Dear design office,

We run family attractions in shopping centres, zoos and ferry terminals. We can't staff candy stalls all day, so we want an automatic cotton candy vending robot that looks like a small bus. Visitors pay, watch their candy being made and take it away. We would buy 200 a year at a middling price.

All in, it may be 1.7 m wide, 0.8 m deep and 2.1 m high, and weigh 320 kg. Our staff roll it into place. It runs from a 230 V, 16 A earthed socket and may draw 2,500 W.

It should make 150 candies of about 30 g of sugar between daily visits, in four colours, on our paper sticks of 8 x 290 mm. The robot carries 0.1 kg and must withstand 10 N sideways at its grip while it shapes the candy. The serving opening must be at least 330 mm clear each way, with its lower edge no higher than 850 mm.

Please fit our 21.5-inch touchscreen (picture 476 x 268 mm) and our coin acceptor, whose front plate is 64 x 124 mm.

Children will lean, pull and reach in. No hand may get to hot or moving parts, and nothing may drop when the power fails. With the machine locked, 200 N on a front door's edge or 100 N on a rear door's corner must not open a gap of 12 mm. The halls are indoors, 5 to 35 °C, and humid in summer. EN 60335-2-75 and the food contact rules (EC 1935/2004) apply.

We expect a maker with the usual shops of the vending trade: machining, foundry and moulding suppliers, plastics, sheet and tube work, springs, glass, printing, painting, electronics and final assembly.

Kind regards,
Head of Purchasing

The designer's answer:

**What the brief comes down to**

Three loads shape the machine: 10 N sideways at the grip, a child pulling at a door, and a hand that reaches in while the melting head is still hot. Sugar adds a fourth problem: it is sticky when wet and collapses in damp air.

**1. Everything the stick meets lies in one upright plane**

The stick has to visit a dispenser, a spinning head, a shaping blade and the serving bay. I put all four in one plane, 292 mm behind the door faces. Three parallel pivots and a turning grip then do the whole job. A six-axis arm would add two joints with nothing to do. A gantry would need a long rail in the floss.

The dispenser goes above the chamber, the water below it and the sugar below the bay. Beside the chamber, the 387 mm stick slide would take the width from 1,526 mm to about 1.9 m, over the limit.

**2. Two doors between a hand and the heat**

A single hatch with a power cut-off isn't enough, because the cup works at 100 to 195 °C and stays hot. A divider therefore separates chamber and bay, with a sliding door of its own. At the handover the arm still reaches through it, so both doors then stand open. The hatch's closed switch feeds the inputs of the motor drivers and heating relays, so with the hatch open the arm only holds.

Both leaves are 6 mm polycarbonate, about 1.3 kg each, on self-locking 100 N electric lifts. They can't fall or be pushed up. A light curtain sends a closing hatch back up. A sheet liner runs through the door to 2 mm behind the leaf and keeps fingers from the lock and coin acceptor.

**3. An arm sized by its worst angle**

The links are 200 and 105 mm, with 130 mm from wrist to chuck mouth: 435 mm of reach. I allow 1.2 kg at the elbow, 0.8 kg at the wrist, 0.6 kg 60 mm beyond it, and the candy's 0.1 kg at 605 mm.

| Joint | Weight, arm level | 10 N sideways | Worst angles, √(a² + b²) summed link by link | Drive, rated |
|---|---|---|---|---|
| Shoulder | 7.5 N·m | 4.4 N·m | 9.0 N·m | 10 N·m |
| Elbow | 2.2 N·m | 2.4 N·m | 3.3 N·m | 4 N·m |
| Wrist | 0.65 N·m | 1.3 N·m | 1.5 N·m | 4 N·m |

The drives are steppers with planetary gearboxes, 20:1 at the shoulder and 51:1 beyond. Power-off brakes hold 0.6 × 20 = 12 N·m at the shoulder and 0.14 × 51 = 7 N·m at the others, before gearbox losses.

Elbow and wrist each turn in two 688 bearings 13.5 mm apart. With 25 N acting 34 mm in front of them, the front bearing sees 25 × 47 / 13.5 = 87 N, which is little for its size. If the 10 N push comes from front or rear instead, it adds 10 × 235 / 13.5 = 174 N at the elbow to about 52 N from the weight, still under half the bearing's static rating. At the shoulder's two 6001 bearings, 8 mm apart, it adds 10 × 435 / 8 = 544 N, against about 2,360. The links are milled 6061. Pins in curved grooves give hard stops.

**4. Sugar comes up through the shaft**

Sugar dropped from above would cross the path of stick and floss. Instead, four screws feed four colours into one air line, which leads up a 7 mm pipe in the hollow shaft. The pipe ends 10 mm above the cup's floor.

The Ø100 cup turns at 3,500 rpm. Its drive gives 0.4 N·m, or 0.4 × 367 = 147 W, from a 180 W motor. A fixed induction coil heats the cup, so no current has to cross to a turning part; the cup is magnetic 430 stainless for that reason.

Rinse water rises round the pipe and leaves by two 1 mm jets. At 3 bar that is 24.5 m/s × 1.57 mm² × 0.58 = 22 ml/s, so 1.5 s uses 33 ml. Ceramic spacers 5 mm thick keep the cup off the shaft's flange.

**5. A bus made of folded sheet**

Moulded shells need tools that 200 machines a year won't repay, and a tube frame with panels is two structures. I use 1.5 mm DC01 walls, frames and floors, welded into one body. Tabs and returns locate the inner walls. The waist groove gives the bus look and stiffens the right wall.

Each cabinet door has a 30 × 20 × 2 tube near its free edge; in the front doors it runs unbroken behind the groove. The blue door closes over the pink door's lip, so one lock holds both.

**6. Stocks for a day**

- Sticks: the bin's straight part is 157 × 136 mm, at 64 mm² a stick about 330.
- Sugar: each bin's straight part holds 57 × 185 × 206 mm, or 2.2 litres; four hold about 7.4 kg, against 4.5 kg needed.
- Water: 33 ml of rinse and about 20 ml of mist make 8 litres for 150 candies. The can holds 12, with about 1.3 below the low-level sensor.

**7. Damp air, power and leads**

Three 150 W heaters dry the chamber, but only between sales with the head off, so they never add to the head's 1,800 W. A washable mesh filter guards the blower.

The rear panel's 230 V units sit low on it, under one clear cover. Door switches, stop button and head limiter all open the contactor that feeds heat and drives. The arm's cables hang outside it in free loops. Fresh water runs in 6 mm hose, sugar in 10 mm.

**Making, at 200 a year**

- Sheet parts: laser-cut and bent, so changes need no tools. Edges are brushed before bending, so that powder holds on them.
- Arm links: milled from plate in two or three set-ups.
- Housing, shaft, chuck and stick holder: turned.
- Bowl, collar, drip tray and funnel: spun, hence round.
- Motor covers: printed in nylon powder, two a machine.
- Sugar bins: rotationally moulded in HDPE, with 2.5 mm walls and rounded corners.
- Wheel arches: vacuum-formed ABS, with 4° of draft.
- Raised panel, screen bezel and window frames: 12 mm acrylic, cut flat.
- Bought: drives, bearings, lifts, rotary union, pumps, glass, screen, coin acceptor, power supplies.

**Assembly and service**

1. Weld and paint the body; fit casters and trim.
2. Fit the wired panel and blowers from the rear.
3. Lower the head onto its rubber mounts; add deck and bowl.
4. Fit the inner door, shoulder and arm, then blade, lights and filter.
5. Fit the dispenser, sugar rack, pumps, cans and bay front.
6. Hang the trimmed doors, the pink one first.
7. On site, level the machine, then bolt the four floor brackets under its caster pads and, over shims, to the floor.

For service, the front doors open on cans and sugar bins, which lift out. The filter hangs on two knurled nuts. The rear doors open on the electrics.

**Check against the brief**

- Size: met. 1,526 mm over mirror and hinges, 723 mm over awning screws and rear locks, 1,880 mm high, against 1,700, 800 and 2,100.
- Mass: 284 kg estimated, to be weighed. On a level floor that is about 71 kg a caster, against 120 kg; for uneven ones the trade counts only three of four casters, and even the 320 kg allowed then makes 320 / 3 = 107 kg each. Rolling is to be tested.
- Power: to be measured. The head's coil leaves 700 W for all the rest. Supplies and blower are rated 350 + 350 + 150 + 85 = 935 W, so their real draw has to be added up, and the coil capped if it passes 700.
- 150 candies, four colours: stocks met by the sums above, though a favourite colour can run out alone. The time per candy is to be measured.
- Payload and 10 N: met by calculation at every joint, the shoulder closest with 9.0 of 10 N·m; the arm's masses are to be weighed.
- Serving opening: met. 369 mm between the light curtains, 379 mm under the raised leaf, lower edge at 730 mm, against 330 and 850.
- Sticks, screen and coin acceptor: met. The chuck's bore is 8.3 mm, the stick bin 296 mm long and the screen's opening 476 × 268 mm; the coin plate covers a 43 × 101 mm cut-out.
- Door pull: to be tested. I estimate 7 mm at a front door's top and 3 mm at a rear corner.
- Hands: missed at the handover. With both doors open, the hot cup is about 0.7 m from the hatch, within an adult's reach. A grip in the bay must take the stick, so that the inner door shuts before the hatch opens; it isn't in the model yet. Doors, liner and interlocks are then to be tested with probes.
- Power failure: brakes hold the arm, and self-locking lifts hold both leaves. The stick lift above the chamber has an 8 mm lead that could run back, so its motor has a power-off brake too. The lift carries less than 1 kg, or 10 N, which turns the screw with 10 × 8 / 2π = 13 N·mm at most; the brake is rated at 140. Its hold is to be tested. The stick push has the same motor, so that no spare without a brake gets onto the lift.
- Humid halls at 5 to 35 °C, EN 60335-2-75 and food contact: to be tested.
- Price: not costed; to be worked out before release.

Weak spots that stay open: the steppers have no encoders, so a lost step shows only at the next homing; how often to home must be found by trial. The chuck has no ejector; until the bay has its grip, the customer pulls the stick out, and a sensor stops sales if it stays behind.

Tipping I don't accept. The feet stand only 534 mm apart from front to rear, so stability with the doors open needs a tilt test. As children will pull at it, four brackets of 4 mm steel also bolt the body to the floor, the front two hidden under the doors; their load is to be worked out, and each site must allow the bolts. I won't release the machine before that load is known.

design.py (build123d, millimetres) builds the pieces and their assembly, and ends with product, the parts list, where each made piece names the folder of its shop programs. Its other words: bodies: what moves as one, the first standing still; joins: how the copies of a body hold; joints: a tree, each at 0 in the pose drawn; couples: gears, screws, belts and cables; cables: drawn only; order: each copy with the way it comes from, and how far; show: about six seconds of the product at work; in_place: wound, tied or threaded where it sits; yearly: how many are made in a year; spec: the ratings, loads, sizes and flows of such a product; drives: what moves each axis; tools: tool points with their payload; unit: two parts of one bought reducer or screw. Part 1 of 7:

FILE: design.py
"""Automatic cotton candy vending robot, trimmed as a bus.

Cabinet and door panels are drawn about the cabinet's origin: x to the right from its middle, y inward from the door faces, z up from the floor.
The pieces of the mechanism are drawn about their own axes.
"""
from functools import cache
from math import acos, atan2, cos, degrees, hypot, radians, sin, sqrt, tan

from build123d import *


# ---- Stock
SHEET, STOUT, PLATE, THIN = 1.5, 2, 3, 1  # each is bent at an inside radius of its own thickness
FOLD = 2 * SHEET
TRIM = 12  # raised acrylic panels and their light strips
PITCH = {2.5: 0.45, 3: 0.5, 4: 0.7, 5: 0.8, 6: 1, 8: 1.25, 12: 1.75}
CLEAR = {2.5: 2.9, 3: 3.4, 4: 4.5, 5: 5.5, 6: 6.6, 8: 9}
TAPPING_D, TAPPING_L, PILOT, FINE_TAPPING_D, FINE_PILOT = 4.2, 9.5, 3.2, 2.9, 2.2
CLINCH = {3: (4.2, 6.3, 1.5), 4: (5.4, 7.9, 2)}  # self-clinching nuts: hole, body, height
SEAT_FIT, JOURNAL_FIT, DOWEL_FIT = 0.015, 0.01, 0.02  # interference of outer rings (N7), of inner rings (m5) and of dowels
HOT_FIT, BOND_GAP = 0.028, 0.02  # outer rings in aluminium that must hold up to 90 C (P7); play of an inner ring that is set in retaining compound
BEARINGS = {"688": (8, 16, 5), "6800": (10, 19, 5), "6801": (12, 21, 5), "6001": (12, 28, 8), "6002": (15, 32, 9)}

# ---- Cabinet
HALF, CORNER = 675, 50
INSIDE = HALF - SHEET
SKIRT_Z, LEDGE_Z, WAIST_Z, TOP_Z, WAIST_IN = 120, 427, 467, 1702, 18
FRONT_Y, WALL_Y, REAR_Y = 52, 505, 645
BAY_Y = WALL_Y + SHEET
ROOF_HALF = 600
BASE_Z, PICKUP_Z, FLOOR_Z, SHELF_Z = 162, 702, 515, 1191.5  # top faces
CEILING_Z = SHELF_Z - SHEET
DIVIDER_X = -190
MULLION, BORDER_X, LINTEL_Z = (-205, -100), 645, 1660
CHAMBER_OPENING = (MULLION[1], 595, 575, 1178)
SERVICE_TOP_Z = 440
REAR_OPENING, REAR_POST, POST_RIB = (620, 500, 1620), 20, 35
TAB_L, TAB_PLAY, DIVIDER_TAB_Z, DECK_TAB_Y, FLOOR_RETURN = 30, 0.3, (300, 850, 1450), (130, 430), 12  # tabs and returns set the inner walls for welding
BEAM_Y, BEAM_W, BEAM_H = (120, 570), 60, 40
CASTER_X, CASTER_H, CASTER_D, CASTER_HOLES, PAD_T = 600, 110, 75, (70, 46), 10
FOOT_AT, FOOT_L, FOOT_RAISED = (85, 42), 136, 80  # from its caster, inward in x and outward in y; the feet stand wound up
FEET = [(hand * (CASTER_X - FOOT_AT[0]), y + out * FOOT_AT[1]) for y, out in zip(BEAM_Y, (-1, 1)) for hand in (-1, 1)]
BRACKET_X, BRACKET_W, BRACKET_T, BRACKET_Y = 145, 60, 4, (-108, -60, -26)  # floor brackets: inward from the caster; toe, web and heel from the beam's middle
BRACKET_BOLTS, FLOOR_BOLT, FLOOR_BOLT_HOLE = [(-16, -42), (16, -42)], (0, -90), 11
PASS_D = 30  # cable ways
WALL_PASSES = {"dispenser": (20, 1620), "breaker": (-480, 1620), "service": (120, 400), "sugar": (-270, 400), "shoulder": (-145, 538)}
HOSE_PASS, CEILING_PASS, CORD_AT, EARTH_AT, LEAD_HOLE = (344, 221), (60, 440), (-565, 250), (-640, 420), 5
BASE_STUDS, BAY_STUDS, HEAD_STUD, SKIRT_STUDS, REAR_STUD = [(-630, 200), (630, 200)], [(-520, 440), (600, 440)], (305, 330), [(-600, 30), (580, 30)], (240, 0)  # earth
PLUG_AT, CURTAIN_LEAD = (-1350, 1160), (-416, 75)
BAY_SENSOR_AT, BAY_SENSOR_LEAD = (-330, 270), (-330, 335)  # looks down on the stick at delivery
SIGN_HALF, SIGN_Y, SIGN_Z = 588, (130, 330), 1755
SIGN_HOLES_X, SIGN_HOLES_Z = (-526, -254, -30, 465), 1731
POST_X, POST_W, POST_Y, POST_DEPTH, POST_TOP_Z = -350, 147, 200, 50, 1880
POST_SCREWS = [(POST_X + dx, POST_Y + 28) for dx in (-45, 45)]
ROOF_VENTS, ROOF_GUARD, GUARD_HOLES, ANTENNA_AT = [(215, 228), (472, 228)], (182, 182, 11), 154, (335, 152)

# ---- Nose
NOSE_X, NOSE_Y = -823, (80, 617)
BONNET_Z, BONNET_R, SCUTTLE_X, BROW = 672, 30, -743, (-693, 1520)
VENT_X, VENT_Z, VENT_PITCH, VENT_COUNT, VENT_SLOT = -784, 558, 13.5, 8, (5, 56)
MIRROR_AT, MIRROR_D, MIRROR_ARM_W, MIRROR_ARM_END = (-789, 705), 96, 20, (-745, 623)
MIRROR_LEAD_AT, MIRROR_LEAD_Y, MIRROR_LIGHT_AT = (600, 880), 124, (-11, 25)
LETTER_T, FACE_T = 20, 3  # lit signs: a dark body and a coloured face

# ---- Doors
DOOR_DEPTH, SEAM_X, SEAM_GAP, LIP = 50, -158, 5, 20
BLUE_X, PINK_X = (-HALF, SEAM_X - SEAM_GAP / 2), (HALF, SEAM_X + SEAM_GAP / 2)  # hinge edge, seam edge
HINGE_OUT, HINGE_D, HINGE_L, HINGE_LEAN = 8, 12, 40, 48
HINGE_Z, REAR_HINGE_Z = (270, 860, 1440), (620, 1500)
DOG_Z, REAR_DOG_Z, DOG_W, DOG_V, DOG_T, DOG_PLAY = 290, 640, 16, (-14.5, 12), 4, 2  # hinge bolts: a shut door can't be lifted off its pins
REAR_DOOR, REAR_DOOR_Z, REAR_LOCK_AT = (673, 1160, 15), 1060, (-298.5, 0)
FRONT_BUMPERS, REAR_BUMPERS, STUD_D = [(PINK_X[1] - LIP + 8, z) for z in REAR_HINGE_Z], [(-6, REAR_DOOR_Z - 300), (6, REAR_DOOR_Z + 300)], 4
STILE, STILE_Y, STILE_Z = (30, 20), WAIST_IN + SHEET, (SKIRT_Z + 4, TOP_Z - 4)  # a tube in each door's free edge; in the front doors it runs unbroken behind the waist
STILE_X, REAR_STILE_X, REAR_STILE_L = (BLUE_X[1] - SHEET - STILE[0] / 2, PINK_X[1] + SHEET + STILE[0] / 2), REAR_LOCK_AT[0] + 24, 1110
BLUE_MID = -416
PANEL_Z, PANEL_SIZE, PANEL_R, PANEL_STRIP = 1039, (458, 1064), 45, 10
HATCH_Z, HATCH_SIZE, HATCH_R, HATCH_STRIP = 923, 390, 17, 8
STRIP_PLAY = 0.5  # all round the hatch's light strip, which sticks to the door's skin
PLAQUE_Z, PLAQUE_AXES, PLAQUE_RIM, PLAQUE_WALL, PLAQUE_DEPTH, PLAQUE_BEZEL_T = 1371, (158, 108), 20, 12, 25, 5
NAIL_Z, NAIL_D, STRING_W, STRING_ANGLE, STRING_L = 1527, 32, 7, 30, 66
COIN_Z, COIN_PLATE, COIN_BODY, COIN_HOLES = 591, (64, 124), (42, 100, 118), (50, 110)
LOCK_AT, LOCK_BODY, LOCK_BARREL, LOCK_HOLES, CAM_REACH, CAM_T = (-225, 665), (32, 88, 16), 22, 60, 31, 4
LOCK_FLATS = 19  # the barrel can't turn in the door's skin
CAM_RAMP_R, CAM_RAMP_ANGLE = 16, 14  # the cam's leading corner is bevelled, and draws the door home from 2 mm ajar
CARD_AT, CARD_SIZE, CARD_HOLES = [(-233, 1641), (551, 1431)], (98, 102), (78, 86)
BLANK_AT, BLANK_SIZE = [CARD_AT[1], (CARD_AT[1][0], 1587)], (92, 108)
SCREEN_AT, SCREEN_SIZE, SCREEN_HOLES = (204, 1475), (476, 268), (502, 230)
SCREEN_CLEAR = 4  # wide holes for M3 in the screen's flange and the door, as the screws stand far apart
FRAME_W, FRAME_R, FRAME_STRIP = 25, 29, 6
WINDOW_AT, WINDOW_SIZE = (260, 879), (674, 588)
SIDE_WINDOW_AT, SIDE_WINDOW_SIZE = (295, 915), (390, 500)
GLASS_T, GLASS_LAP, GASKET_T, REBATE, REVEAL = 5, 7, 3, 7, 40  # the foam gaskets are squeezed by a third
AWNING_Z, SCALLOP, SCALLOPS, SCALLOP_R, AWNING_OUT, AWNING_DROP, AWNING_T = (1210, 1295), 100, 8, 34, 42, 8, 3
AWNING_POSTS = [(WINDOW_AT[0] + dx, 1250) for dx in (-373, 0, 373)]
BADGE_AT, BADGE_T = (484, 497), 12
WHEEL_AT, DISC_D, DISC_SCREW_R, DRUM_T = [(-378, 208), (260, 208)], 288, 135, 25
ARCH_R, ARCH_CREASE_R, ARCH_IN_R, ARCH_SHOULDER, ARCH_WALL, ARCH_FOOT, ARCH_BOSS_R = 200, 176, 147, 13, 2, -94, 163
DRUM_SCREW_ANGLES, ARCH_BOSS_ANGLES = (-20, 45, 135, 200), (-10, 90, 190)

# ---- Sliding doors, about the middle of their opening
LEAF_W, LEAF_Z, LEAF_T, LEAF_OFF, LEAF_PLAY, LEAF_SIDE_PLAY, STROKE = 408, (-213, 232), 6, 6, 0.3, 1, 400
GUIDE_Z, GUIDE_GRIP, GUIDE_WALL, GUIDE_FOOT, GUIDE_SCREW_U = (-218, 637), 8, 2, 14, 213.5
GUIDE_SCREW_Z = (-195, 75, 344, 614)
RAM_U, RAM_V, RAM_Z, RAM_TIP_Z, RAM_SEAT, RAM_SCREWS_U = -208, 31, -333, 224, 16, (-190, -162)
LEAF_SCREWS = [(u, 207) for u in (-170, -150)]
SILL_L, SILL_SCREWS = 370, (-120, 0, 120)
LEAF_SWITCH_U, LEAF_MAGNET_AT = 203, (184, 215)
INNER_Y, INNER_OPENING = 283, (380, 385)
RAM_D, LINK_THREAD = 26, 16
# The pickup bay's front, in the cabinet's coordinates: its liner reaches through the door to 2 behind the hatch
LINER_SIZE, LINER_Y, TRAY_LIP = HATCH_SIZE - 5, (SHEET + LEAF_OFF + LEAF_T + 2, FRONT_Y + 5), 25
BAY_FRONT, BAY_SCREWS = (-662, -187, 695, 1200), [(x, z) for x in (-653, -196) for z in (740, 955, 1170)]
CURTAIN, CURTAIN_Y = (14, 376, 8), 24

# ---- Arm
STICK_Y, STICK_D, STICK_L = 292, 8, 290
ELBOW_AT, UPPER_L, FORE_L, UPPER_ANGLE, WRIST_ANGLE = (-25, 552), 200, 105, -54, 90
SHOULDER_AT = (ELBOW_AT[0] - UPPER_L * cos(radians(UPPER_ANGLE)), ELBOW_AT[1] - UPPER_L * sin(radians(UPPER_ANGLE)))
SHOULDER_SWING, ELBOW_SWING, WRIST_SWING, OVERTRAVEL = (-56, 124), (-60, 140), (-100, 100), 1  # from the link before
LINK_T, LINK_R, ROOT_R, WAIST_W, SHIM = 14, 19, 24, 28, 1
WRIST_T, WRIST_W, WRIST_R, WRIST_WINDOW, WRIST_WINDOW_W, BRIDGE_T = 30, 58, 17, (27, 68), 43, 7
BRIDGE_SCREW_Y, BRIDGE_R, BRIDGE_SEAT_D, BRIDGE_SEAT_Z = (WRIST_W + WRIST_WINDOW_W) / 4, 5, 6.5, 4.5  # the screws lie sunk in the round shoulders
BRIDGE_SCREWS = [(0, -BRIDGE_SCREW_Y), (0, BRIDGE_SCREW_Y)]
BLOCK_W, BLOCK_T, BLOCK_HOLES, SEAL_T = 84, 26, 68, 5
SHOULDER_Y = STICK_Y + WRIST_T / 2 + 2 * LINK_T + 3 * SHIM + BLOCK_T
BOX_X, BOX_TOP_Z, GLAND_AT, GLAND_HOLE = -90, 768, (440, 655), 16.2
LID_AT, LID_OPENING, LID_LAP = (437, 635), (96, 170), 16  # the shoulder box's service opening
BOSS_H, PILOT_DEPTH, BRAKE_L, CLIP_AT, COVER_SCREWS = 8, 2.2, 16, (120, 10), [(-31, -8), (-38, -1)]
JOINT_SENSOR_AT, SHOULDER_SENSOR_AT, SENSOR_L, SENSOR_PITCH, SENSOR_GAP = (-30, 9), (10, -37), 30, 0.5, 0.5  # each link covers its sensor near one stop
STOP_PIN, STOP_SEAT = (4, 12), 9
# Geared steppers: motor width, gearbox diameter and length, pilot, screw size and circle, shaft, key, end screw, stop pin radius, cap, cap screw radius but for the caps
SMALL = dict(motor=42, case=36, length=36, pilot=22, screw=3, circle=28, shaft=8, key=2, end=3, washer=12, stop=14, cap=25, cap_screws=9, seat=LINK_T, floor=4)
LARGE = dict(motor=57, case=57, length=62, pilot=36, screw=4, circle=50, shaft=12, key=4, end=5, washer=18, stop=19, cap=34, cap_screws=13, seat=BLOCK_T, floor=5)
JOINT = dict(SMALL, length=44, seat=BOSS_H + LINK_T, floor=3.5)
DRIVES = {"Shoulder": (LARGE, 56, 20), "Joint": (JOINT, 34, 51), "Swing": (SMALL, 28, 14)}  # size, motor length, ratio; 50.9 and 13.7 in the catalogue
BRAKES = {"Shoulder": (48, 0.6), "Joint": (32, 0.14), "Slide": (32, 0.14)}  # spring-applied, on the motor's tail: diameter, N m
NEMA17_HOLES, NEMA11_HOLES, NEMA23_HOLES = 31, 23, 47.14  # NEMA ICS 16
KEY_L, CAP_T, CAP_SCREW_ANGLE, COVER_WALL, COVER_ROOM, SLEEVE_D = 12, 6, 135, 2, 6, 42
LEAD_CHANNEL, COVER_WAY_Z = (16, 6), -96  # for the motor's side lead; where the cables leave the cover
LOOP_GUIDE, LOOP_Z, SLEEVE_WAY_Z = (12, 6, 8), -140, -24  # the spindle's lead leaves on the wrist's axis, so its loop swivels and keeps its length
# Heights of the spindle count from its motor's face
NECK_D, NECK_TOP, CHUCK_CUP, CHUCK_TOP = 25, 35, 32, 62
JOURNAL_Z, CHUCK_SCREW_Z, CHUCK_SEAT, CHUCK_RINGS, GRIP_RING, STICK_BORE = 4.5, 14, 22, (38.5, 42, 45.5), (7.5, 1.5), 8.3
GRIP_GROOVE, MOTOR_RECESS = 10.7, 22.4  # the stick squeezes each ring by a tenth; the motor's pilot is 22

# ---- Deck and spinning head; heights of the head count from the top of its plate
HEAD_AT, HEAD_Z = (450, STICK_Y), 489
DECK_Z, DECK_X, DECK_Y, DECK_SLOPE, DECK_FOOT = 615, (271, 672), (68, 504), 75, 22
DECK_TOE_X = DECK_X[0] - (DECK_Z - FLOOR_Z) / tan(radians(DECK_SLOPE))
DECK_SCREWS = [(DECK_TOE_X + 15, y) for y in (110, 440)]  # from below
DECK_POST_X, DECK_TOP_SCREW_Y, DECK_FRONT_SCREW_Z = 405, 112, 602
FLOOR_OPENING = (290, 630, 130, 490)
GRILLE_SIZE, GRILLE_LAP, GRILLE_SLOTS, GRILLE_PITCH = (380, 56), 14, 47, 8
RIM_Z, RIM_R, BOWL_R, BOWL_KNEE_Z, BOWL_FOOT_R, BOWL_Z, BOWL_HOLE_R, RIM_SCREW_R, COLLAR_R = 637, 148, 119, 612, 84, 560, 72, 135, 163
RAIL_X, RAIL_W, RAIL_H, MOUNT_Y, MOUNT_D, MOUNT_H, HEAD_PLATE_T = 92, 44, 25, 115, 20, 15, 5
RAIL_Z = HEAD_Z - HEAD_PLATE_T - MOUNT_H
RAIL_PLUGS = [(HEAD_AT[0] + x, RAIL_Z - 13) for x in (-RAIL_X, RAIL_X)]  # holes for plug welds
HOUSING_D, HOUSING_H, HOUSING_PILOT, HOUSING_SCREW_R = 72, 70, 42, 29
COIL, FLANGE_D, FLANGE_Z, BREAK_T, SHAFT_BORES, BORE_STEP_Z = (98, 48, 17), 44, (81, 88), 5, (8, 8.5), 25
HEAD_D, CUP_H, CUP_IN, CUP_FLOOR, COVER_T, COVER_BOLT_R, COVER_HOLE_R, CUP_SCREW_R, CUP_TEETH = 100, 22, 76, 5, 3, 44, 21, 15, 24
CUP_Z = FLANGE_Z[1] + BREAK_T
# Sugar rises in a pipe of its own, to a mouth 10 over the cup's floor. Rinse water rises round the pipe, and leaves by two jets at the floor: 22 ml/s at 3 bar
PIPE_D, PIPE_WALL, PIPE_L, PIPE_BUSH, BUSH_FIT, MOUTH_Z = 7, 0.5, 175, (9, 6), 0.04, CUP_Z + CUP_FLOOR + 10
SUGAR_BORE, JET_D, JET_Z, JET_ANGLE = PIPE_D - 2 * PIPE_WALL, 1, CUP_Z + CUP_FLOOR + 2, 45
BELT_CENTRES, PULLEY_D, PULLEY_L, BELT_W, BELT_T, BELT_TAKE_UP = 150, 30, 23, 9, 2.4, 4  # HTD 3M, 32 teeth
GUARD_HALF, GUARD_Y, GUARD_DEPTH, GUARD_LIP, HEAD_EARTH_AT = 36, (-40, 186), 42, 18, (-70, 145)
GUARD_SCREWS = [(hand * (GUARD_HALF + 10), y) for hand in (-1, 1) for y in (10, 140)]
TRAY_R, TRAY_H, AIR_RING_R, AIR_RING_H, DRAIN_AT, NOZZLE_AT, NOZZLE_ANGLE = 110, 24, 99, 55, (0, -80), (62, 0), 0
NOZZLE_W, NOZZLE_H, NOZZLE_FOOT, NOZZLE_TILT, WATER_BORE = 14, 96, 24, -12, 6.8  # it leans in, and mists past the cup's rim onto the stick
PROBES_AT, PROBE_HOLE, PROBE_EYE_Z, PROBE_TAIL = [(-34, -52), (34, -52)], 12.5, CUP_Z + 10, 16  # thermometer and limiter look at the cup's black wall
SIGHT_TUBE = (11, 7, 10.5)  # shields each eye to 1.6 from the cup: outside, bore, reach from the probe's axis
UNION_D, UNION_FLATS, UNION_L, UNION_STEM, UNION_PORT, BARB_L, SPOUT_BORE, SPOUT_NECK = 30, 26, 31, 25, 12, 22, 6, 9.4
BLADE_TIP, BLADE_ANGLE, BLADE_T, BLADE_SCREWS, ROLLER_AT, ROLLER_OFF = (250, 1111), 19, 4, [(385, 1168), (415, 1168)], (413, 1135), 36
BLADE_FOOT_SCREWS = [(x, STICK_Y - 22) for x in (375, 425)]
LIGHT_AT, LIGHT_SIZE, FILTER_AT, FILTER_SIZE, HUMIDITY_AT = [(120, 130), (450, 130)], (200, 100), (480, 440), (240, 90), (180, 440)
FILTER_T, FILTER_STUD_SPAN = 6, FILTER_SIZE[0] + 30  # the filter is washed daily: it hangs on two studs, and their knurled nuts stand clear below it

# ---- Stick dispenser
TROUGH_Z, TROUGH_X, TROUGH_LEG = 1262, (80, 585), 17
BIN_X, BIN_HALF, BIN_KNEE, BIN_TOP, ROLLER_RISE, ROLLER_D, JOURNAL_L = (252, 548), 80, 70, 210, 52, 40, 13
BIN_FOOT_SCREWS_Y, ROLLER_BLOCK_D, ROLLER_BLOCK_T, ROLLER_SCREWS = (40, 65), 60, 9, (38, 34)
ROLLER_FLOAT, SLIDING_FIT = 1, 0.02  # the far bearing slides in its seat (G7), and takes up the welded bin's scatter of 0.5
SHROUD_ARC, GROOVE_ANGLES = (148, 255), (30, 150, 270)
SLIDE_STROKE, SLIDE_W, SLIDE_H, SCREW_Z, LEAD, BUMPER = 330, 50, 54, 28, 8, 3
MGN_RAIL, MGN_PITCH, MGN_BLOCK, MGN_HOLES, MGN_HEIGHT, MGN_THREAD = (12, 8), 25, (45.4, 27), 20, 13, 3.5  # MGN12H
CARRIAGE = (34, 32, 24)
SLIDE_ENDS = (-MGN_BLOCK[0] / 2 - BUMPER, SLIDE_STROKE + MGN_BLOCK[0] / 2 + BUMPER)
SLIDE_SCREWS = [(x, y) for x in (50, 280) for y in (-19, 19)]
RAIL_HOLES = [(SLIDE_STROKE / 2 + k * MGN_PITCH, 0) for k in range(-7, 8)]
RAIL_SCREWS = RAIL_HOLES[2::4]
CARRIAGE_TOP = PLATE + MGN_HEIGHT + CARRIAGE[2]
PUSH_HOME, LIFT_Y, PIVOT_X, SWING_Y, HOLDER_D, HOLDER_SEAT, HOLDER_L, HOLDER_TAIL = (586, 217), 286, -95, 312, 20, 37, 62, 12
FINGER_X, SLIDE_SENSOR_AT, SWING_SENSOR_R, STICK_SENSOR_AT = 20.5, (12, 36), 30, (20, 314)

# ---- Sugar and water
FEED_X, FEED_Y, FEED_Z, FEED_PITCH, FEEDERS = -465, 410, 230, 70, 4
FEED_BELOW, FEED_ABOVE, FEED_L, AUGER_BORE, AUGER_L, AUGER_ROOT, AUGER_LEAD, AUGER_GROOVE, AUGER_HUB = 22, 28, 84, 16, 72, 8, 9, 6, 20
INLET_Z, SOCKET, GALLERY_AT, GALLERY_D, NIPPLE_L = 38, (25, 14), (-9, 66), 10.25, 12
GALLERY_RING, GALLERY_SEAT, HUB_RING, HUB_RING_Z, HUB_GROOVE, BIN_RING, BIN_RING_DEPTH, BIN_GROOVE = (12, 2), (17, 1.6), (13, 1.5), 16, (13.5, 2), (24, 2.5), 6, (28.8, 3.5)  # O-rings, and diameter and width of their grooves, but diameter and depth of the gallery's seat
HUB_LEAD = (2.5, 15, 0.5)  # lead-in for the hub's O-ring, ISO 3601-2: length, angle, radius of its edges
HOPPER, HOPPER_CONE, HOPPER_WALL, PLUG_D = (62, 190, 310), 100, 2.5, 40
VALVE_RISE, VALVE_D, SOCKET_LEAD = 38, 36, 1.5  # each bin is shut at its neck, lifted out and filled at a table
TIE_AT, TIE_L, TIE_WASHER = [(15, 75), (-15, 46)], 300, 1.6  # two rods draw the feeder blocks together on their O-rings
RINSE_AT, RINSE_HOLES = (200, 400), 56
COMB_Z, RACK_SCREWS = 480, [(FEED_X + dx, 312) for dx in (-120, 120)]
CASH_BOX, PUMP_AT, AIR_PUMP_AT, PUMP_HOLES = (-490, -340, 56, 220, 70), (-20, 400), (-262, 240), 110
WATER_CAN, WASTE_CAN, CAN_BACK_Y, WATER_NECK = (330, 180, 225), (350, 190, 200), 282, (-110, 0)  # both hold 12.5 litres
WATER_AT, WASTE_AT = (70, CAN_BACK_Y - WATER_CAN[1] / 2), (418, CAN_BACK_Y - WASTE_CAN[1] / 2)
CAN_STOP, CAN_STOP_X, LEVELS = (44, 12, 195), (WATER_AT[0], 350), (25, 170)  # each can stands against a stop that carries its level sensor: water low, waste high

# ---- Electrics; the panel's places are as seen from the rear
BOARD_AT, BOARD_PLATE, BOARD_RAIL_H, BOARD_SCREWS = (-320, 560), (580, 1000), 15, [(u, v) for u in (-278, 278) for v in (60, 500, 940)]
BOARD_Y, BOARD_EARTH_AT = BAY_Y + BOARD_RAIL_H + PLATE, (150, 30)
PCB_T, SPACER_H, PCB_MARGIN, SLOT_PITCH = 1.6, 8, 5, 31
PCBS = {"Main board": ((140, 170), [(148, 665)]), "Relay board": ((115, 85), [(-8, 900)]), "Terminal board": ((60, 118), [(-175, 655.5), (-175, 779.5)]),
        "Computer board": ((130, 110), [(148, 850)]), "Induction board": ((190, 100), [(10, 150)])}
INPUT_X = {"shoulder": -32, "elbow": -22, "wrist": -12, "push": -2, "lift": 8, "stick": 18, "coin": 28, "doors": 38, "humidity": 50}  # plugs on the main board
UNITS = {"Stepper driver": ((110, 26, 70), [(-8, 609 + SLOT_PITCH * k) for k in range(8)]), "Large supply": ((115, 215, 30), [(-155, 392), (-30, 392)]),
         "Small supply": ((97, 129, 30), [(95, 435)]), "Head driver": ((30, 110, 65), [(190, 435)]), "Solid-state relay": ((45, 62, 25), [(75 + 52 * k, 312) for k in range(3)]),
         "Time switch": ((75, 125, 50), [(-160, 130)]), "Contactor": ((45, 90, 66), [(170, 140)]), "Fuse block": ((36, 70, 60), [(124, 140)])}
DUCT, DUCTS = (40, 50), {"Long duct": (930, 90, [(-245, 485), (245, 485)]), "Cross duct": (448, 0, [(0, 975), (0, 547), (0, 237)]), "Short duct": (380, 90, [(-105, 764)])}
MAINS_COVER, MAINS_COVER_AT, MAINS_COVER_H, MAINS_POSTS = (444, 500, 2), (0, 276), 75, (424, 474)  # over all that carries 230 V, and open at its edges for air
HOOD_H, BLOWER_AT, BLOWER_D, BLOWER_T, BLOWER_INLET = 130, (FILTER_AT[0], 1256), 200, 105, 100
AIR_DUCT_X, AIR_DUCT_Z, AIR_DUCT_DEPTH, FAN_Z, FAN_W, LOW_BLOWER_AT = (380, 500), (520, 1135), 96, (700, 860, 1020), 80, (560, 565)
AIR_OUTLET = (390, 490, 530, 600)  # warm air enters under the deck
BREAKER_AT, SWITCH_AT = (WALL_PASSES["breaker"][0], 1480), [(-186, 1400), (-130, 1400)]
REAR_SWITCH_AT, STOP_AT = [(hand * 12, 1500) for hand in (1, -1)], (450, 1580)  # the stop button sits on the left wall, over the nose


# ======== Planes, sketches and features

def front(y):
    """Upright plane that faces the customer; its sketches are in x and z."""
    return Plane.XZ.offset(-y)


def side(x):
    """Upright plane that faces right; its sketches are in y and z."""
    return Plane.YZ.offset(x)


def level(z):
    return Plane.XY.offset(z)


def turned_over(plane):
    """The same plane facing the other way, with its first axis kept."""
    return Plane(plane.origin, plane.x_dir, -plane.z_dir)


def polar(r, angles, at=(0, 0)):
    return [(at[0] + r * cos(radians(a)), at[1] + r * sin(radians(a))) for a in angles]


def circle_of(r, count, start=0):
    return polar(r, [start + 360 * k / count for k in range(count)])


def corners(w, h, at=(0, 0)):
    return [(at[0] + i * w / 2, at[1] + j * h / 2) for i, j in ((-1, -1), (1, 1), (1, -1), (-1, 1))]


def row(at, step, count):
    """Evenly spaced points, centred on one."""
    return [(at[0] + (k - (count - 1) / 2) * step[0], at[1] + (k - (count - 1) / 2) * step[1]) for k in range(count)]


def outline(*points):
    """Closed sketch through (u, v) or (u, v, corner radius)."""
    with BuildSketch() as sketch:
        Polygon(*[p[:2] for p in points], align=None)
        for u, v, r in [p for p in points if len(p) == 3 and p[2]]:
            fillet(sketch.vertices().sort_by_distance((u, v, 0))[0], r)
    return sketch.sketch


def boxes(points, w, h, r=0):
    with BuildSketch() as sketch:
        with Locations(*points):
            RectangleRounded(w, h, r) if r else Rectangle(w, h)
    return sketch.sketch


def rect(u0, u1, v0, v1, r=0):
    return boxes([((u0 + u1) / 2, (v0 + v1) / 2)], abs(u1 - u0), abs(v1 - v0), r)


def discs(points, d):
    with BuildSketch() as sketch:
        with Locations(*points):
            Circle(d / 2)
    return sketch.sketch


def slots(points, w, length, angle=90):
    with BuildSketch() as sketch:
        with Locations(*points):
            SlotOverall(length, w, rotation=angle)
    return sketch.sketch


def oval(inset=0):
    with BuildSketch() as sketch:
        Ellipse(PLAQUE_AXES[0] - inset, PLAQUE_AXES[1] - inset)
    return sketch.sketch


def folded(t, *points):
    """Section of a folded sheet: the points run along one face and the metal lies to their left; a third number is an inside radius other than t."""
    ways = [Vector(b[0] - a[0], b[1] - a[1]).normalized() for a, b in zip(points, points[1:])]
    near, far = [], []
    for p, a, b in zip(points, [ways[0], *ways], [*ways, ways[-1]]):
        turn, r = a.cross(b).Z, p[2] if len(p) == 3 else t
        across = Vector(-a.Y - b.Y, a.X + b.X) * (t / (1 + a.dot(b)))
        radii = (0, 0) if abs(turn) < 1e-9 else (r + t, r) if turn > 0 else (r, r + t)
        near.append((p[0], p[1], radii[0]))
        far.append((p[0] + across.X, p[1] + across.Y, radii[1]))
    return outline(*near, *far[::-1])


def pad(plane, sketch, depth):
    extrude(plane * sketch, amount=depth, dir=plane.z_dir)


def cut(plane, sketch, depth):
    """Pocket sunk from the plane, against its normal."""
    extrude(plane * sketch, amount=depth, dir=-plane.z_dir, mode=Mode.SUBTRACT)


def holes(plane, points, d, depth):
    cut(plane, discs(points, d), depth)


def drilled(plane, points, d, depth):
    """Blind holes that end in the drill's point."""
    holes(plane, points, d, depth)
    with Locations(*[plane.offset(-depth).location * Pos(*p) for p in points]):
        Cone(0, d / 2, d / 2 / tan(radians(59)), align=(Align.CENTER, Align.CENTER, Align.MAX), mode=Mode.SUBTRACT)


def tapped(plane, points, size, depth):
    """Blind threads, drilled two pitches deeper."""
    holes(plane, points, size, depth)
    drilled(plane, points, size - PITCH[size], depth + 2 * PITCH[size])


def lead_in(plane, points, d, size=0.4):
    with Locations(*[plane.location * Pos(*p) for p in points]):
        Cone(d / 2, d / 2 + size, size, align=(Align.CENTER, Align.CENTER, Align.MAX), mode=Mode.SUBTRACT)


def turned(*profile):
    """Revolves (radius, z) or (radius, z, corner radius) about Z."""
    revolve(Plane.XZ * outline(*profile), Axis.Z)


def spun(t, *profile):
    revolve(Plane.XZ * folded(t, *profile), Axis.Z)


def rod(d, z0, z1, at=(0, 0)):
    pad(level(z0), discs([at], d), z1 - z0)


def bar(w, h, z0, z1, r=0, at=(0, 0)):
    pad(level(z0), boxes([at], w, h, r), z1 - z0)


def flange(plane, a, b, height, t=SHEET, lip=0):
    """Folds a flange up from a sheet that lies on the plane. Its outer face stands on the line a to b, with the sheet to the left; a lip turns outward at its top."""
    start, way = plane.from_local_coords(a), plane.from_local_coords(b) - plane.from_local_coords(a)
    section = Plane(start, way.cross(plane.z_dir).normalized(), -way.normalized())
    path = [(-3 * t, 0), (0, 0), (0, height - t), (lip, height - t)] if lip else [(-3 * t, 0), (0, 0), (0, height)]
    pad(section, folded(t, *path), -way.length)


def pan(plane, u0, u1, v0, v1, t=SHEET, left=0, right=0, bottom=0, top=0):
    """A sheet on the plane, with flanges of the given heights and open corners."""
    a, b, c, d = u0 + 2 * t * bool(left), u1 - 2 * t * bool(right), v0 + 2 * t * bool(bottom), v1 - 2 * t * bool(top)
    pad(plane, rect(a, b, c, d), t)
    for height, start, end in ((bottom, (a, v0), (b, v0)), (right, (u1, c), (u1, d)), (top, (b, v1), (a, v1)), (left, (u0, d), (u0, c))):
        if height:
            flange(plane, start, end, height, t)


def on(plane, points):
    """Places of copies that stand on a plane."""
    frame = plane.location if isinstance(plane, Plane) else plane
    return [frame * Pos(*p) for p in points]


def under(plane, points):
    """Places of copies that hang under a plane."""
    return [place * Rot(180, 0, 0) for place in on(plane, points)]


# ======== Frames of the subassemblies

HATCH = Pos(BLUE_MID, SHEET, HATCH_Z)
INNER = Pos(DIVIDER_X - SHEET, INNER_Y, HATCH_Z) * Rot(0, 0, 90)
SHOULDER = front(SHOULDER_Y).location * Pos(*SHOULDER_AT)
UPPER_ARM = SHOULDER * Pos(0, 0, BLOCK_T + SHIM) * Rot(0, 0, UPPER_ANGLE)
ELBOW = UPPER_ARM * Pos(UPPER_L, 0, 0)
FOREARM = ELBOW * Pos(0, 0, LINK_T + SHIM) * Rot(0, 0, -UPPER_ANGLE)
WRIST = FOREARM * Pos(FORE_L, 0, 0)
HAND = WRIST * Pos(0, 0, LINK_T + SHIM) * Rot(0, 0, WRIST_ANGLE)
SPINDLE = HAND * Plane((WRIST_WINDOW[1], 0, WRIST_T / 2), (0, 0, -1), (1, 0, 0)).location
HEAD = Pos(*HEAD_AT, HEAD_Z)
NOZZLE = HEAD * Pos(*NOZZLE_AT, THIN) * Rot(0, 0, NOZZLE_ANGLE)
NOZZLE_FACE = Plane((0, 0, NOZZLE_H - 6), (0, 1, 0), (sin(radians(NOZZLE_TILT)), 0, cos(radians(NOZZLE_TILT))))
SLOPE = Plane(((DECK_X[0] + DECK_TOE_X) / 2, sum(DECK_Y) / 2, (DECK_Z + FLOOR_Z) / 2 - 3), (0, -1, 0), (-sin(radians(DECK_SLOPE)), 0, cos(radians(DECK_SLOPE))))
SLOPE = SLOPE.offset(3 * cos(radians(DECK_SLOPE)))
SCREEN_LEAN = (BROW[0] - SCUTTLE_X) / (BROW[1] - BONNET_Z)
WINDSCREEN = Plane((SCUTTLE_X + SCREEN_LEAN * (MIRROR_LEAD_AT[1] - 8 - BONNET_Z), 0, MIRROR_LEAD_AT[1] - 8), (0, 1, 0), (-1, 0, SCREEN_LEAN))
BLADE_TAB = Plane((ROLLER_AT[0], STICK_Y + ROLLER_OFF, ROLLER_AT[1]), (0, 1, 0), (-cos(radians(BLADE_ANGLE)), 0, -sin(radians(BLADE_ANGLE))))
BIN = Pos(0, STICK_Y, TROUGH_Z + ROLLER_RISE)
PUSH = Pos(*PUSH_HOME, SHELF_Z) * Rot(0, 0, 180)
LIFT = Plane((DIVIDER_X, LIFT_Y, TROUGH_Z), (0, 0, 1), (1, 0, 0)).location
SWING = front(SWING_Y).location * Pos(PIVOT_X, TROUGH_Z)
HOLDER = Plane((PIVOT_X, STICK_Y, TROUGH_Z), (0, 1, 0), (1, 0, 0)).location
FEEDS = on(front(FEED_Y), row((FEED_X, FEED_Z), (FEED_PITCH, 0), FEEDERS))
BOARD = Plane((BOARD_AT[0], BOARD_Y, BOARD_AT[1]), (-1, 0, 0), (0, 1, 0)).location
REAR_DOORS = [front(REAR_Y + 2 + REAR_DOOR[2]).location * Pos(hand * (HALF - REAR_DOOR[0] / 2), REAR_DOOR_Z) * Rot(0, 0, 90 - 90 * hand) for hand in (1, -1)]


def seen(frame, points, axes):
    """Points of a subassembly as two of the cabinet's coordinates."""
    return [tuple(getattr((frame * Pos(*p)).position, axis) for axis in axes) for p in points]


GUIDE_SCREWS = [(hand * GUIDE_SCREW_U, 0, z) for hand in (-1, 1) for z in GUIDE_SCREW_Z]
SILL = HATCH * Pos(0, 0, LEAF_Z[0] + LEAF_W / 2) * Rot(0, 90, 0)
HATCH_SCREWS = seen(HATCH, GUIDE_SCREWS, "XZ") + seen(SILL, [(GUIDE_SCREW_U, 0, z) for z in SILL_SCREWS], "XZ")
LID_SCREWS = corners(LID_OPENING[0] - 16, LID_OPENING[1] + LID_LAP, LID_AT)
BIN_FOOT_SCREWS = [(x, STICK_Y + y) for x in (BIN_X[0] - 17, BIN_X[1] + 17) for y in BIN_FOOT_SCREWS_Y]
BLOWER_SCREWS = polar(BLOWER_D / 2 + 8, (0, 90, 180), BLOWER_AT)
LOW_BLOWER_SCREWS = corners(90, 70, LOW_BLOWER_AT)[:2]
LIGHT_SCREWS = [p for at in LIGHT_AT for p in row(at, (LIGHT_SIZE[0] - 14, 0), 2)]
FILTER_STUDS = row(FILTER_AT, (FILTER_STUD_SPAN, 0), 2)
PUMP_SCREWS = row(PUMP_AT, (PUMP_HOLES, 0), 2) + row(AIR_PUMP_AT, (PUMP_HOLES, 0), 2)
RINSE_SCREWS = row(RINSE_AT, (RINSE_HOLES, 0), 2)
COVER_POSTS = corners(*MAINS_POSTS, MAINS_COVER_AT)
FAN_Y = BAY_Y + AIR_DUCT_DEPTH / 2
FAN_SCREWS = [p for z in FAN_Z for p in corners(FAN_W - 9, FAN_W - 9, (FAN_Y, z))[:2]]
BREAKER_SCREWS = row(BREAKER_AT, (100, 0), 2)
MOUNTS = corners(2 * RAIL_X, 2 * MOUNT_Y)
VENT_SCREWS = [p for vent in ROOF_VENTS for p in corners(GUARD_HOLES, GUARD_HOLES, vent)[:2]]
# Where the leads of the light strips pass the sheet behind them
LIGHT_LEADS = {"Panel light": (BLUE_MID - 150, PANEL_Z - PANEL_SIZE[1] / 2 - PANEL_STRIP / 2), "Hatch light": (BLUE_MID - 165, HATCH_Z - HATCH_SIZE / 2 - HATCH_STRIP / 2),
               "Window light": (WINDOW_AT[0] + WINDOW_SIZE[0] / 2 + FRAME_W + FRAME_STRIP / 2, 1120), "Screen light": (SCREEN_AT[0] + SCREEN_SIZE[0] / 2 + FRAME_W + FRAME_STRIP / 2, 1510),
               "Blue waist light": (-600, LEDGE_Z + TRIM / 2), "Pink waist light": (600, LEDGE_Z + TRIM / 2)}
SIDE_LEADS = {"Side light": (SIDE_WINDOW_AT[0] + SIDE_WINDOW_SIZE[0] / 2 + FRAME_W + FRAME_STRIP / 2, 900), "Side waist light": (570, LEDGE_Z + 8), "Nose light": (570, LEDGE_Z + TRIM / 2)}


# ======== Cabinet

def cabinet_section(bottom):
    """What lies inside the side walls and the roof."""
    groove_x = INSIDE - WAIST_IN
    return outline((-INSIDE, bottom), (INSIDE, bottom), (INSIDE, LEDGE_Z - SHEET, FOLD), (groove_x, LEDGE_Z - SHEET), (groove_x, WAIST_Z + SHEET),
                   (INSIDE, WAIST_Z + SHEET, FOLD), (INSIDE, TOP_Z - SHEET, CORNER), (-INSIDE, TOP_Z - SHEET, CORNER))


def frame_screws(at, size):
    """Screws that draw a window frame onto its sheet from behind."""
    h = size[1] + FRAME_W + GLASS_LAP + 1
    return corners(size[0] - 30, h, at) + corners((size[0] - 30) / 3, h, at) + corners(size[0] + 2 * FRAME_W - 9, size[1] / 3, at)


def dog_slots(z):
    """Slots in a frame for the hinge bolts of its two doors."""
    return boxes([(hand * (INSIDE - DOG_W / 2 - 2.5), z) for hand in (-1, 1)], DOG_W + 2, DOG_T + 2 * DOG_PLAY, 1)


def chamber_deck(z):
    """Floor or roof of the chamber: returns at front and rear, and two tabs for the divider."""
    pan(turned_over(level(z)), DIVIDER_X, INSIDE, -WALL_Y, -FRONT_Y - SHEET, bottom=FLOOR_RETURN, top=FLOOR_RETURN)
    pad(level(z - SHEET), boxes([(DIVIDER_X, y) for y in DECK_TAB_Y], 2 * SHEET, TAB_L), SHEET)


def make_base_beam():
    with BuildPart() as beam:
        pad(side(-INSIDE), boxes([(0, 0)], BEAM_W, BEAM_H, 2 * STOUT), 2 * INSIDE)
        cut(side(INSIDE), boxes([(0, 0)], BEAM_W - 2 * STOUT, BEAM_H - 2 * STOUT, STOUT), 2 * INSIDE)
    return beam.part


def make_caster_pad():
    with BuildPart() as plate:
        pad(Plane.XY, rect(-50, BRACKET_X + BRACKET_W / 2, -FOOT_AT[1] - 20, 40, 10), PAD_T)
        holes(level(PAD_T), corners(*CASTER_HOLES) + moved(BRACKET_BOLTS, (BRACKET_X, 0)), 8, PAD_T)
        holes(level(PAD_T), [(FOOT_AT[0], -FOOT_AT[1])], 12, PAD_T)
    return plate.part


def make_floor_bracket():
    (toe, web, heel), top = BRACKET_Y, CASTER_H - BRACKET_T
    with BuildPart() as bracket:  # fitted where the machine stands, as it has to roll there first
        pad(side(-BRACKET_W / 2), folded(BRACKET_T, (toe, 0), (web, 0), (web, top), (heel, top)), BRACKET_W)
        holes(level(CASTER_H), BRACKET_BOLTS, CLEAR[8], BRACKET_T)
        holes(level(BRACKET_T), [FLOOR_BOLT], FLOOR_BOLT_HOLE, BRACKET_T)
    return bracket.part


def make_base_plate():
    with BuildPart() as plate:
        pad(level(BASE_Z - STOUT), rect(-INSIDE, INSIDE, FRONT_Y + SHEET, REAR_Y - SHEET), STOUT)
        holes(level(BASE_Z), RACK_SCREWS + PUMP_SCREWS + RINSE_SCREWS, PILOT, STOUT)
        holes(level(BASE_Z), FEET, 14, STOUT)  # the feet are set from above
        holes(level(BASE_Z), BASE_STUDS, STUD_D, STOUT)
        cut(level(BASE_Z), slots(row((HEAD_AT[0], 420), (16, 0), 12), 6, 90), STOUT)
    return plate.part


def make_left_wall():
    with BuildPart() as wall:
        pad(front(REAR_Y), folded(SHEET, (-ROOF_HALF, TOP_Z), (-HALF, TOP_Z, CORNER - SHEET), (-HALF, SKIRT_Z)), REAR_Y - FRONT_Y)
        cut(side(-INSIDE), slots(row((sum(NOSE_Y) / 2, VENT_Z), (20, 0), 10), 8, 80), SHEET)  # vents into the nose
        holes(side(-INSIDE), [SIDE_LEADS["Nose light"]], LEAD_HOLE, SHEET)
        holes(side(-INSIDE), [MIRROR_LEAD_AT], PASS_D, SHEET)
        holes(side(-INSIDE), [STOP_AT], 22.3, SHEET)
    return wall.part


def make_right_wall():
    groove_x = HALF - WAIST_IN
    with BuildPart() as wall:
        pad(front(REAR_Y), folded(SHEET, (HALF, SKIRT_Z), (HALF, LEDGE_Z), (groove_x, LEDGE_Z), (groove_x, WAIST_Z), (HALF, WAIST_Z),
                                  (HALF, TOP_Z, CORNER - SHEET), (ROOF_HALF, TOP_Z)), REAR_Y - FRONT_Y)
        cut(side(HALF), boxes([SIDE_WINDOW_AT], *SIDE_WINDOW_SIZE, 3), SHEET)
        holes(side(HALF), frame_screws(SIDE_WINDOW_AT, SIDE_WINDOW_SIZE), CLEAR[3], SHEET)
        holes(side(HALF), [SIDE_LEADS["Side light"]], LEAD_HOLE, SHEET)
        holes(side(groove_x), [SIDE_LEADS["Side waist light"]], LEAD_HOLE, SHEET)
    return wall.part


def make_roof():
    with BuildPart() as roof:
        pad(level(TOP_Z - SHEET), rect(-ROOF_HALF, ROOF_HALF, FRONT_Y, REAR_Y), SHEET)
        holes(level(TOP_Z), ROOF_VENTS, 120, SHEET)
        holes(level(TOP_Z), [ANTENNA_AT], PASS_D, SHEET)
    return roof.part


def make_front_frame():
    with BuildPart() as frame:
        pad(front(FRONT_Y + SHEET), cabinet_section(SKIRT_Z), SHEET)
        for opening in ((-BORDER_X, MULLION[0], BASE_Z, LINTEL_Z), (MULLION[1], BORDER_X - 20, BASE_Z, SERVICE_TOP_Z), CHAMBER_OPENING,
                        (MULLION[1], BORDER_X, SHELF_Z + 12, LINTEL_Z + 12)):  # high enough for the stick lift with its brake
            cut(front(FRONT_Y), rect(*opening, 5), SHEET)
        holes(front(FRONT_Y), SWITCH_AT, LEAD_HOLE, SHEET)
        holes(front(FRONT_Y), FRONT_BUMPERS, STUD_D, SHEET)
        holes(front(FRONT_Y), RAIL_PLUGS, 6, SHEET)
        holes(front(FRONT_Y), BAY_SCREWS, PILOT, SHEET)
        cut(front(FRONT_Y), dog_slots(DOG_Z), SHEET)
        holes(front(FRONT_Y), corners(BLOCK_HOLES, BLOCK_HOLES, SHOULDER_AT), 10, SHEET)  # ways in for the shoulder's screws and cap
        holes(front(FRONT_Y), [SHOULDER_AT], LARGE["cap"] + 4, SHEET)
    return frame.part


def make_back_wall():
    with BuildPart() as wall:
        pad(front(BAY_Y), cabinet_section(BASE_Z), SHEET)
        holes(front(WALL_Y), list(WALL_PASSES.values()), PASS_D, SHEET)
        holes(front(WALL_Y), [BLOWER_AT], BLOWER_INLET, SHEET)
        holes(front(WALL_Y), [LOW_BLOWER_AT], 60, SHEET)
        cut(front(WALL_Y), rect(*AIR_OUTLET, 5), SHEET)
        holes(front(WALL_Y), BLOWER_SCREWS + LOW_BLOWER_SCREWS + BREAKER_SCREWS, PILOT, SHEET)
        holes(front(WALL_Y), [EARTH_AT], CLEAR[4], SHEET)
        holes(front(WALL_Y), [*BAY_STUDS, HEAD_STUD], STUD_D, SHEET)
        holes(front(WALL_Y), RAIL_PLUGS, 6, SHEET)
        cut(front(WALL_Y), boxes([(DIVIDER_X - SHEET / 2, z) for z in DIVIDER_TAB_Z], SHEET + TAB_PLAY, TAB_L + TAB_PLAY), SHEET)
    return wall.part


def make_rear_frame():
    with BuildPart() as frame:
        pad(front(REAR_Y), cabinet_section(SKIRT_Z), SHEET)
        for hand in (-1, 1):
            cut(front(REAR_Y - SHEET), rect(hand * REAR_POST, hand * REAR_OPENING[0], *REAR_OPENING[1:], 5), SHEET)
        cut(front(REAR_Y - SHEET), slots(row((300, 300), (20, 0), 16), 6, 100), SHEET)
        holes(front(REAR_Y - SHEET), [CORD_AT], GLAND_HOLE, SHEET)
        holes(front(REAR_Y - SHEET), REAR_BUMPERS, STUD_D, SHEET)
        holes(front(REAR_Y - SHEET), REAR_SWITCH_AT, LEAD_HOLE, SHEET)
        cut(front(REAR_Y - SHEET), dog_slots(REAR_DOG_Z), SHEET)
    return frame.part


def make_post_rib():
    with BuildPart() as rib:  # makes a tee of the rear post, on which both locks latch
        pad(side(-PLATE / 2), rect(REAR_Y - SHEET - POST_RIB, REAR_Y - SHEET, REAR_OPENING[1] - 60, REAR_OPENING[2] + 60), PLATE)
    return rib.part

def make_divider():
    with BuildPart() as divider:
        pad(side(DIVIDER_X - SHEET), rect(FRONT_Y + SHEET, WALL_Y, BASE_Z, TOP_Z - SHEET), SHEET)
        cut(side(DIVIDER_X), boxes([(INNER_Y, HATCH_Z + 5)], *INNER_OPENING, HATCH_R), SHEET)
        holes(side(DIVIDER_X), seen(INNER, GUIDE_SCREWS, "YZ"), FINE_PILOT, SHEET)
        holes(side(DIVIDER_X), seen(LIFT, SLIDE_SCREWS, "YZ"), STUD_D, SHEET)  # flush studs leave the inner door's track clear
        holes(side(DIVIDER_X), seen(LIFT, RAIL_SCREWS, "YZ"), CLEAR[4], SHEET)
        holes(side(DIVIDER_X), [HOSE_PASS], PASS_D, SHEET)
        pad(side(DIVIDER_X - SHEET), boxes([(WALL_Y, z) for z in DIVIDER_TAB_Z], 2 * SHEET, TAB_L), SHEET)
        cut(side(DIVIDER_X), boxes([(y, z - SHEET / 2) for y in DECK_TAB_Y for z in (FLOOR_Z, SHELF_Z)], TAB_L + TAB_PLAY, SHEET + TAB_PLAY), SHEET)
    return divider.part


def make_chamber_floor():
    with BuildPart() as floor:
        chamber_deck(FLOOR_Z)
        cut(level(FLOOR_Z), rect(*FLOOR_OPENING, 20), SHEET)
        holes(level(FLOOR_Z), DECK_SCREWS, CLEAR[4], SHEET)
    return floor.part


def make_chamber_roof():
    with BuildPart() as roof:
        chamber_deck(SHELF_Z)
        cut(level(SHELF_Z), boxes([FILTER_AT], *FILTER_SIZE, 5), SHEET)
        holes(level(SHELF_Z), [(PIVOT_X, STICK_Y), CEILING_PASS], PASS_D, SHEET)
        holes(level(SHELF_Z), BIN_FOOT_SCREWS + seen(PUSH, SLIDE_SCREWS, "XY") + BLADE_FOOT_SCREWS + LIGHT_SCREWS + [HUMIDITY_AT, STICK_SENSOR_AT], PILOT, SHEET)
        holes(level(SHELF_Z), FILTER_STUDS, STUD_D, SHEET)
        holes(level(SHELF_Z), seen(PUSH, RAIL_SCREWS, "XY"), CLEAR[4], SHEET)
    return roof.part


def make_pickup_floor():
    near, lip_x = FRONT_Y + SHEET, DIVIDER_X - 60
    (ram_x, ram_y), = seen(INNER, [(RAM_U, RAM_V)], "XY")
    with BuildPart() as floor:  # a tray over the motor of the inner door's lift; only the lift's tube passes it
        pad(level(PICKUP_Z - SHEET), outline((-INSIDE, near + FOLD), (lip_x + FOLD, near + FOLD), (lip_x + FOLD, near), (DIVIDER_X - SHEET, near),
                                             (DIVIDER_X - SHEET, WALL_Y), (-INSIDE, WALL_Y)), SHEET)
        flange(level(PICKUP_Z - SHEET), (-INSIDE, near), (lip_x, near), TRAY_LIP)
        cut(level(PICKUP_Z), slots([(ram_x, ram_y - RAM_D)], RAM_D + 2, 3 * RAM_D + 2), SHEET)
    return floor.part


def make_bay_front():
    opening = LINER_SIZE + 2 * SHEET
    with BuildPart() as plate:  # shuts the bay off from the inside of the door, with its lock, coin acceptor and lift
        pad(front(FRONT_Y), rect(*BAY_FRONT, 5), SHEET)
        cut(front(FRONT_Y - SHEET), boxes([(BLUE_MID, HATCH_Z)], opening, opening, 1), SHEET)
        holes(front(FRONT_Y - SHEET), BAY_SCREWS, CLEAR[4], SHEET)
    return plate.part


def make_bay_liner():
    half = LINER_SIZE / 2
    with BuildPart() as liner:  # two make the sill, the cheeks and the head of the way into the bay
        pad(Plane.XY, folded(SHEET, (half, -half), (-half, -half), (-half, half)), LINER_Y[1] - LINER_Y[0])
    return liner.part


def make_pickup_roof():
    with BuildPart() as roof:
        pan(level(CEILING_Z), -INSIDE, DIVIDER_X - 60, FRONT_Y + SHEET, WALL_Y, right=25, bottom=25)
        holes(level(SHELF_Z), [BAY_SENSOR_AT], PILOT, SHEET)
        holes(level(SHELF_Z), [CURTAIN_LEAD, BAY_SENSOR_LEAD], LEAD_HOLE, SHEET)
    return roof.part


def make_shoulder_box():
    face = turned_over(front(SHOULDER_Y))
    with BuildPart() as box:
        pan(face, DIVIDER_X, BOX_X, -BOX_TOP_Z, -FLOOR_Z, PLATE, right=WALL_Y - SHOULDER_Y, bottom=WALL_Y - SHOULDER_Y)
        cut(front(SHOULDER_Y), boxes([SHOULDER_AT], LARGE["motor"] + 2, LARGE["motor"] + 2, 5), PLATE)
        holes(front(SHOULDER_Y), corners(BLOCK_HOLES, BLOCK_HOLES, SHOULDER_AT), CLEAR[5], PLATE)
        cut(front(SHOULDER_Y), Pos(0, 5) * slots(moved([SHOULDER_SENSOR_AT], SHOULDER_AT), 12, 22), PLATE)
        cut(side(BOX_X), boxes([LID_AT], *LID_OPENING, 8), PLATE)
        holes(side(BOX_X), LID_SCREWS, 4, PLATE)
    return box.part


def make_shoulder_lid():
    with BuildPart() as lid:  # carries the arm's gland; the plugs of arm, shoulder motor and sensor lie behind it
        pad(side(BOX_X), boxes([LID_AT], LID_OPENING[0] + 2 * LID_LAP, LID_OPENING[1] + 2 * LID_LAP, 6), SHEET)
        holes(side(BOX_X + SHEET), LID_SCREWS, CLEAR[4], SHEET)
        holes(side(BOX_X + SHEET), [GLAND_AT], GLAND_HOLE, SHEET)
    return lid.part


def make_head_rail():
    length = WALL_Y - FRONT_Y - SHEET
    with BuildPart() as rail:
        pan(turned_over(Plane.XY), -RAIL_W / 2, RAIL_W / 2, STICK_Y - WALL_Y, STICK_Y - WALL_Y + length, PLATE, left=RAIL_H, right=RAIL_H, bottom=RAIL_H - 5, top=RAIL_H - 5)
        holes(Plane.XY, [(0, -MOUNT_Y), (0, MOUNT_Y)], CLEAR[6], PLATE)
    return rail.part


def make_deck_post():
    top, y = DECK_Z - SHEET, DECK_Y[0] + SHEET
    with BuildPart() as post:
        pad(side(DECK_POST_X - 20), folded(SHEET, (DECK_TOP_SCREW_Y + 10, top), (y, top, 2 * SHEET), (y, FLOOR_Z), (y + 25, FLOOR_Z)), 40)
        holes(level(top), [(DECK_POST_X, DECK_TOP_SCREW_Y)], PILOT, SHEET)
        holes(front(y), [(DECK_POST_X, DECK_FRONT_SCREW_Z)], PILOT, SHEET)
    return post.part


def make_filter_hood():
    (x, y), w = FILTER_AT, FILTER_SIZE[0] / 2 + 30
    with BuildPart() as hood:
        pan(turned_over(level(SHELF_Z + HOOD_H)), x - w, x + w, -WALL_Y, -(y - FILTER_SIZE[1] / 2 - 8), left=HOOD_H, right=HOOD_H, top=HOOD_H)
    return hood.part


def make_air_duct():
    with BuildPart() as duct:
        pan(front(BAY_Y + AIR_DUCT_DEPTH), *AIR_DUCT_X, *AIR_DUCT_Z, left=AIR_DUCT_DEPTH, right=AIR_DUCT_DEPTH, bottom=AIR_DUCT_DEPTH)
        holes(side(AIR_DUCT_X[0] + SHEET), [(FAN_Y, z) for z in FAN_Z], FAN_W - 6, SHEET)
        holes(side(AIR_DUCT_X[0] + SHEET), FAN_SCREWS, FINE_PILOT, SHEET)
    return duct.part
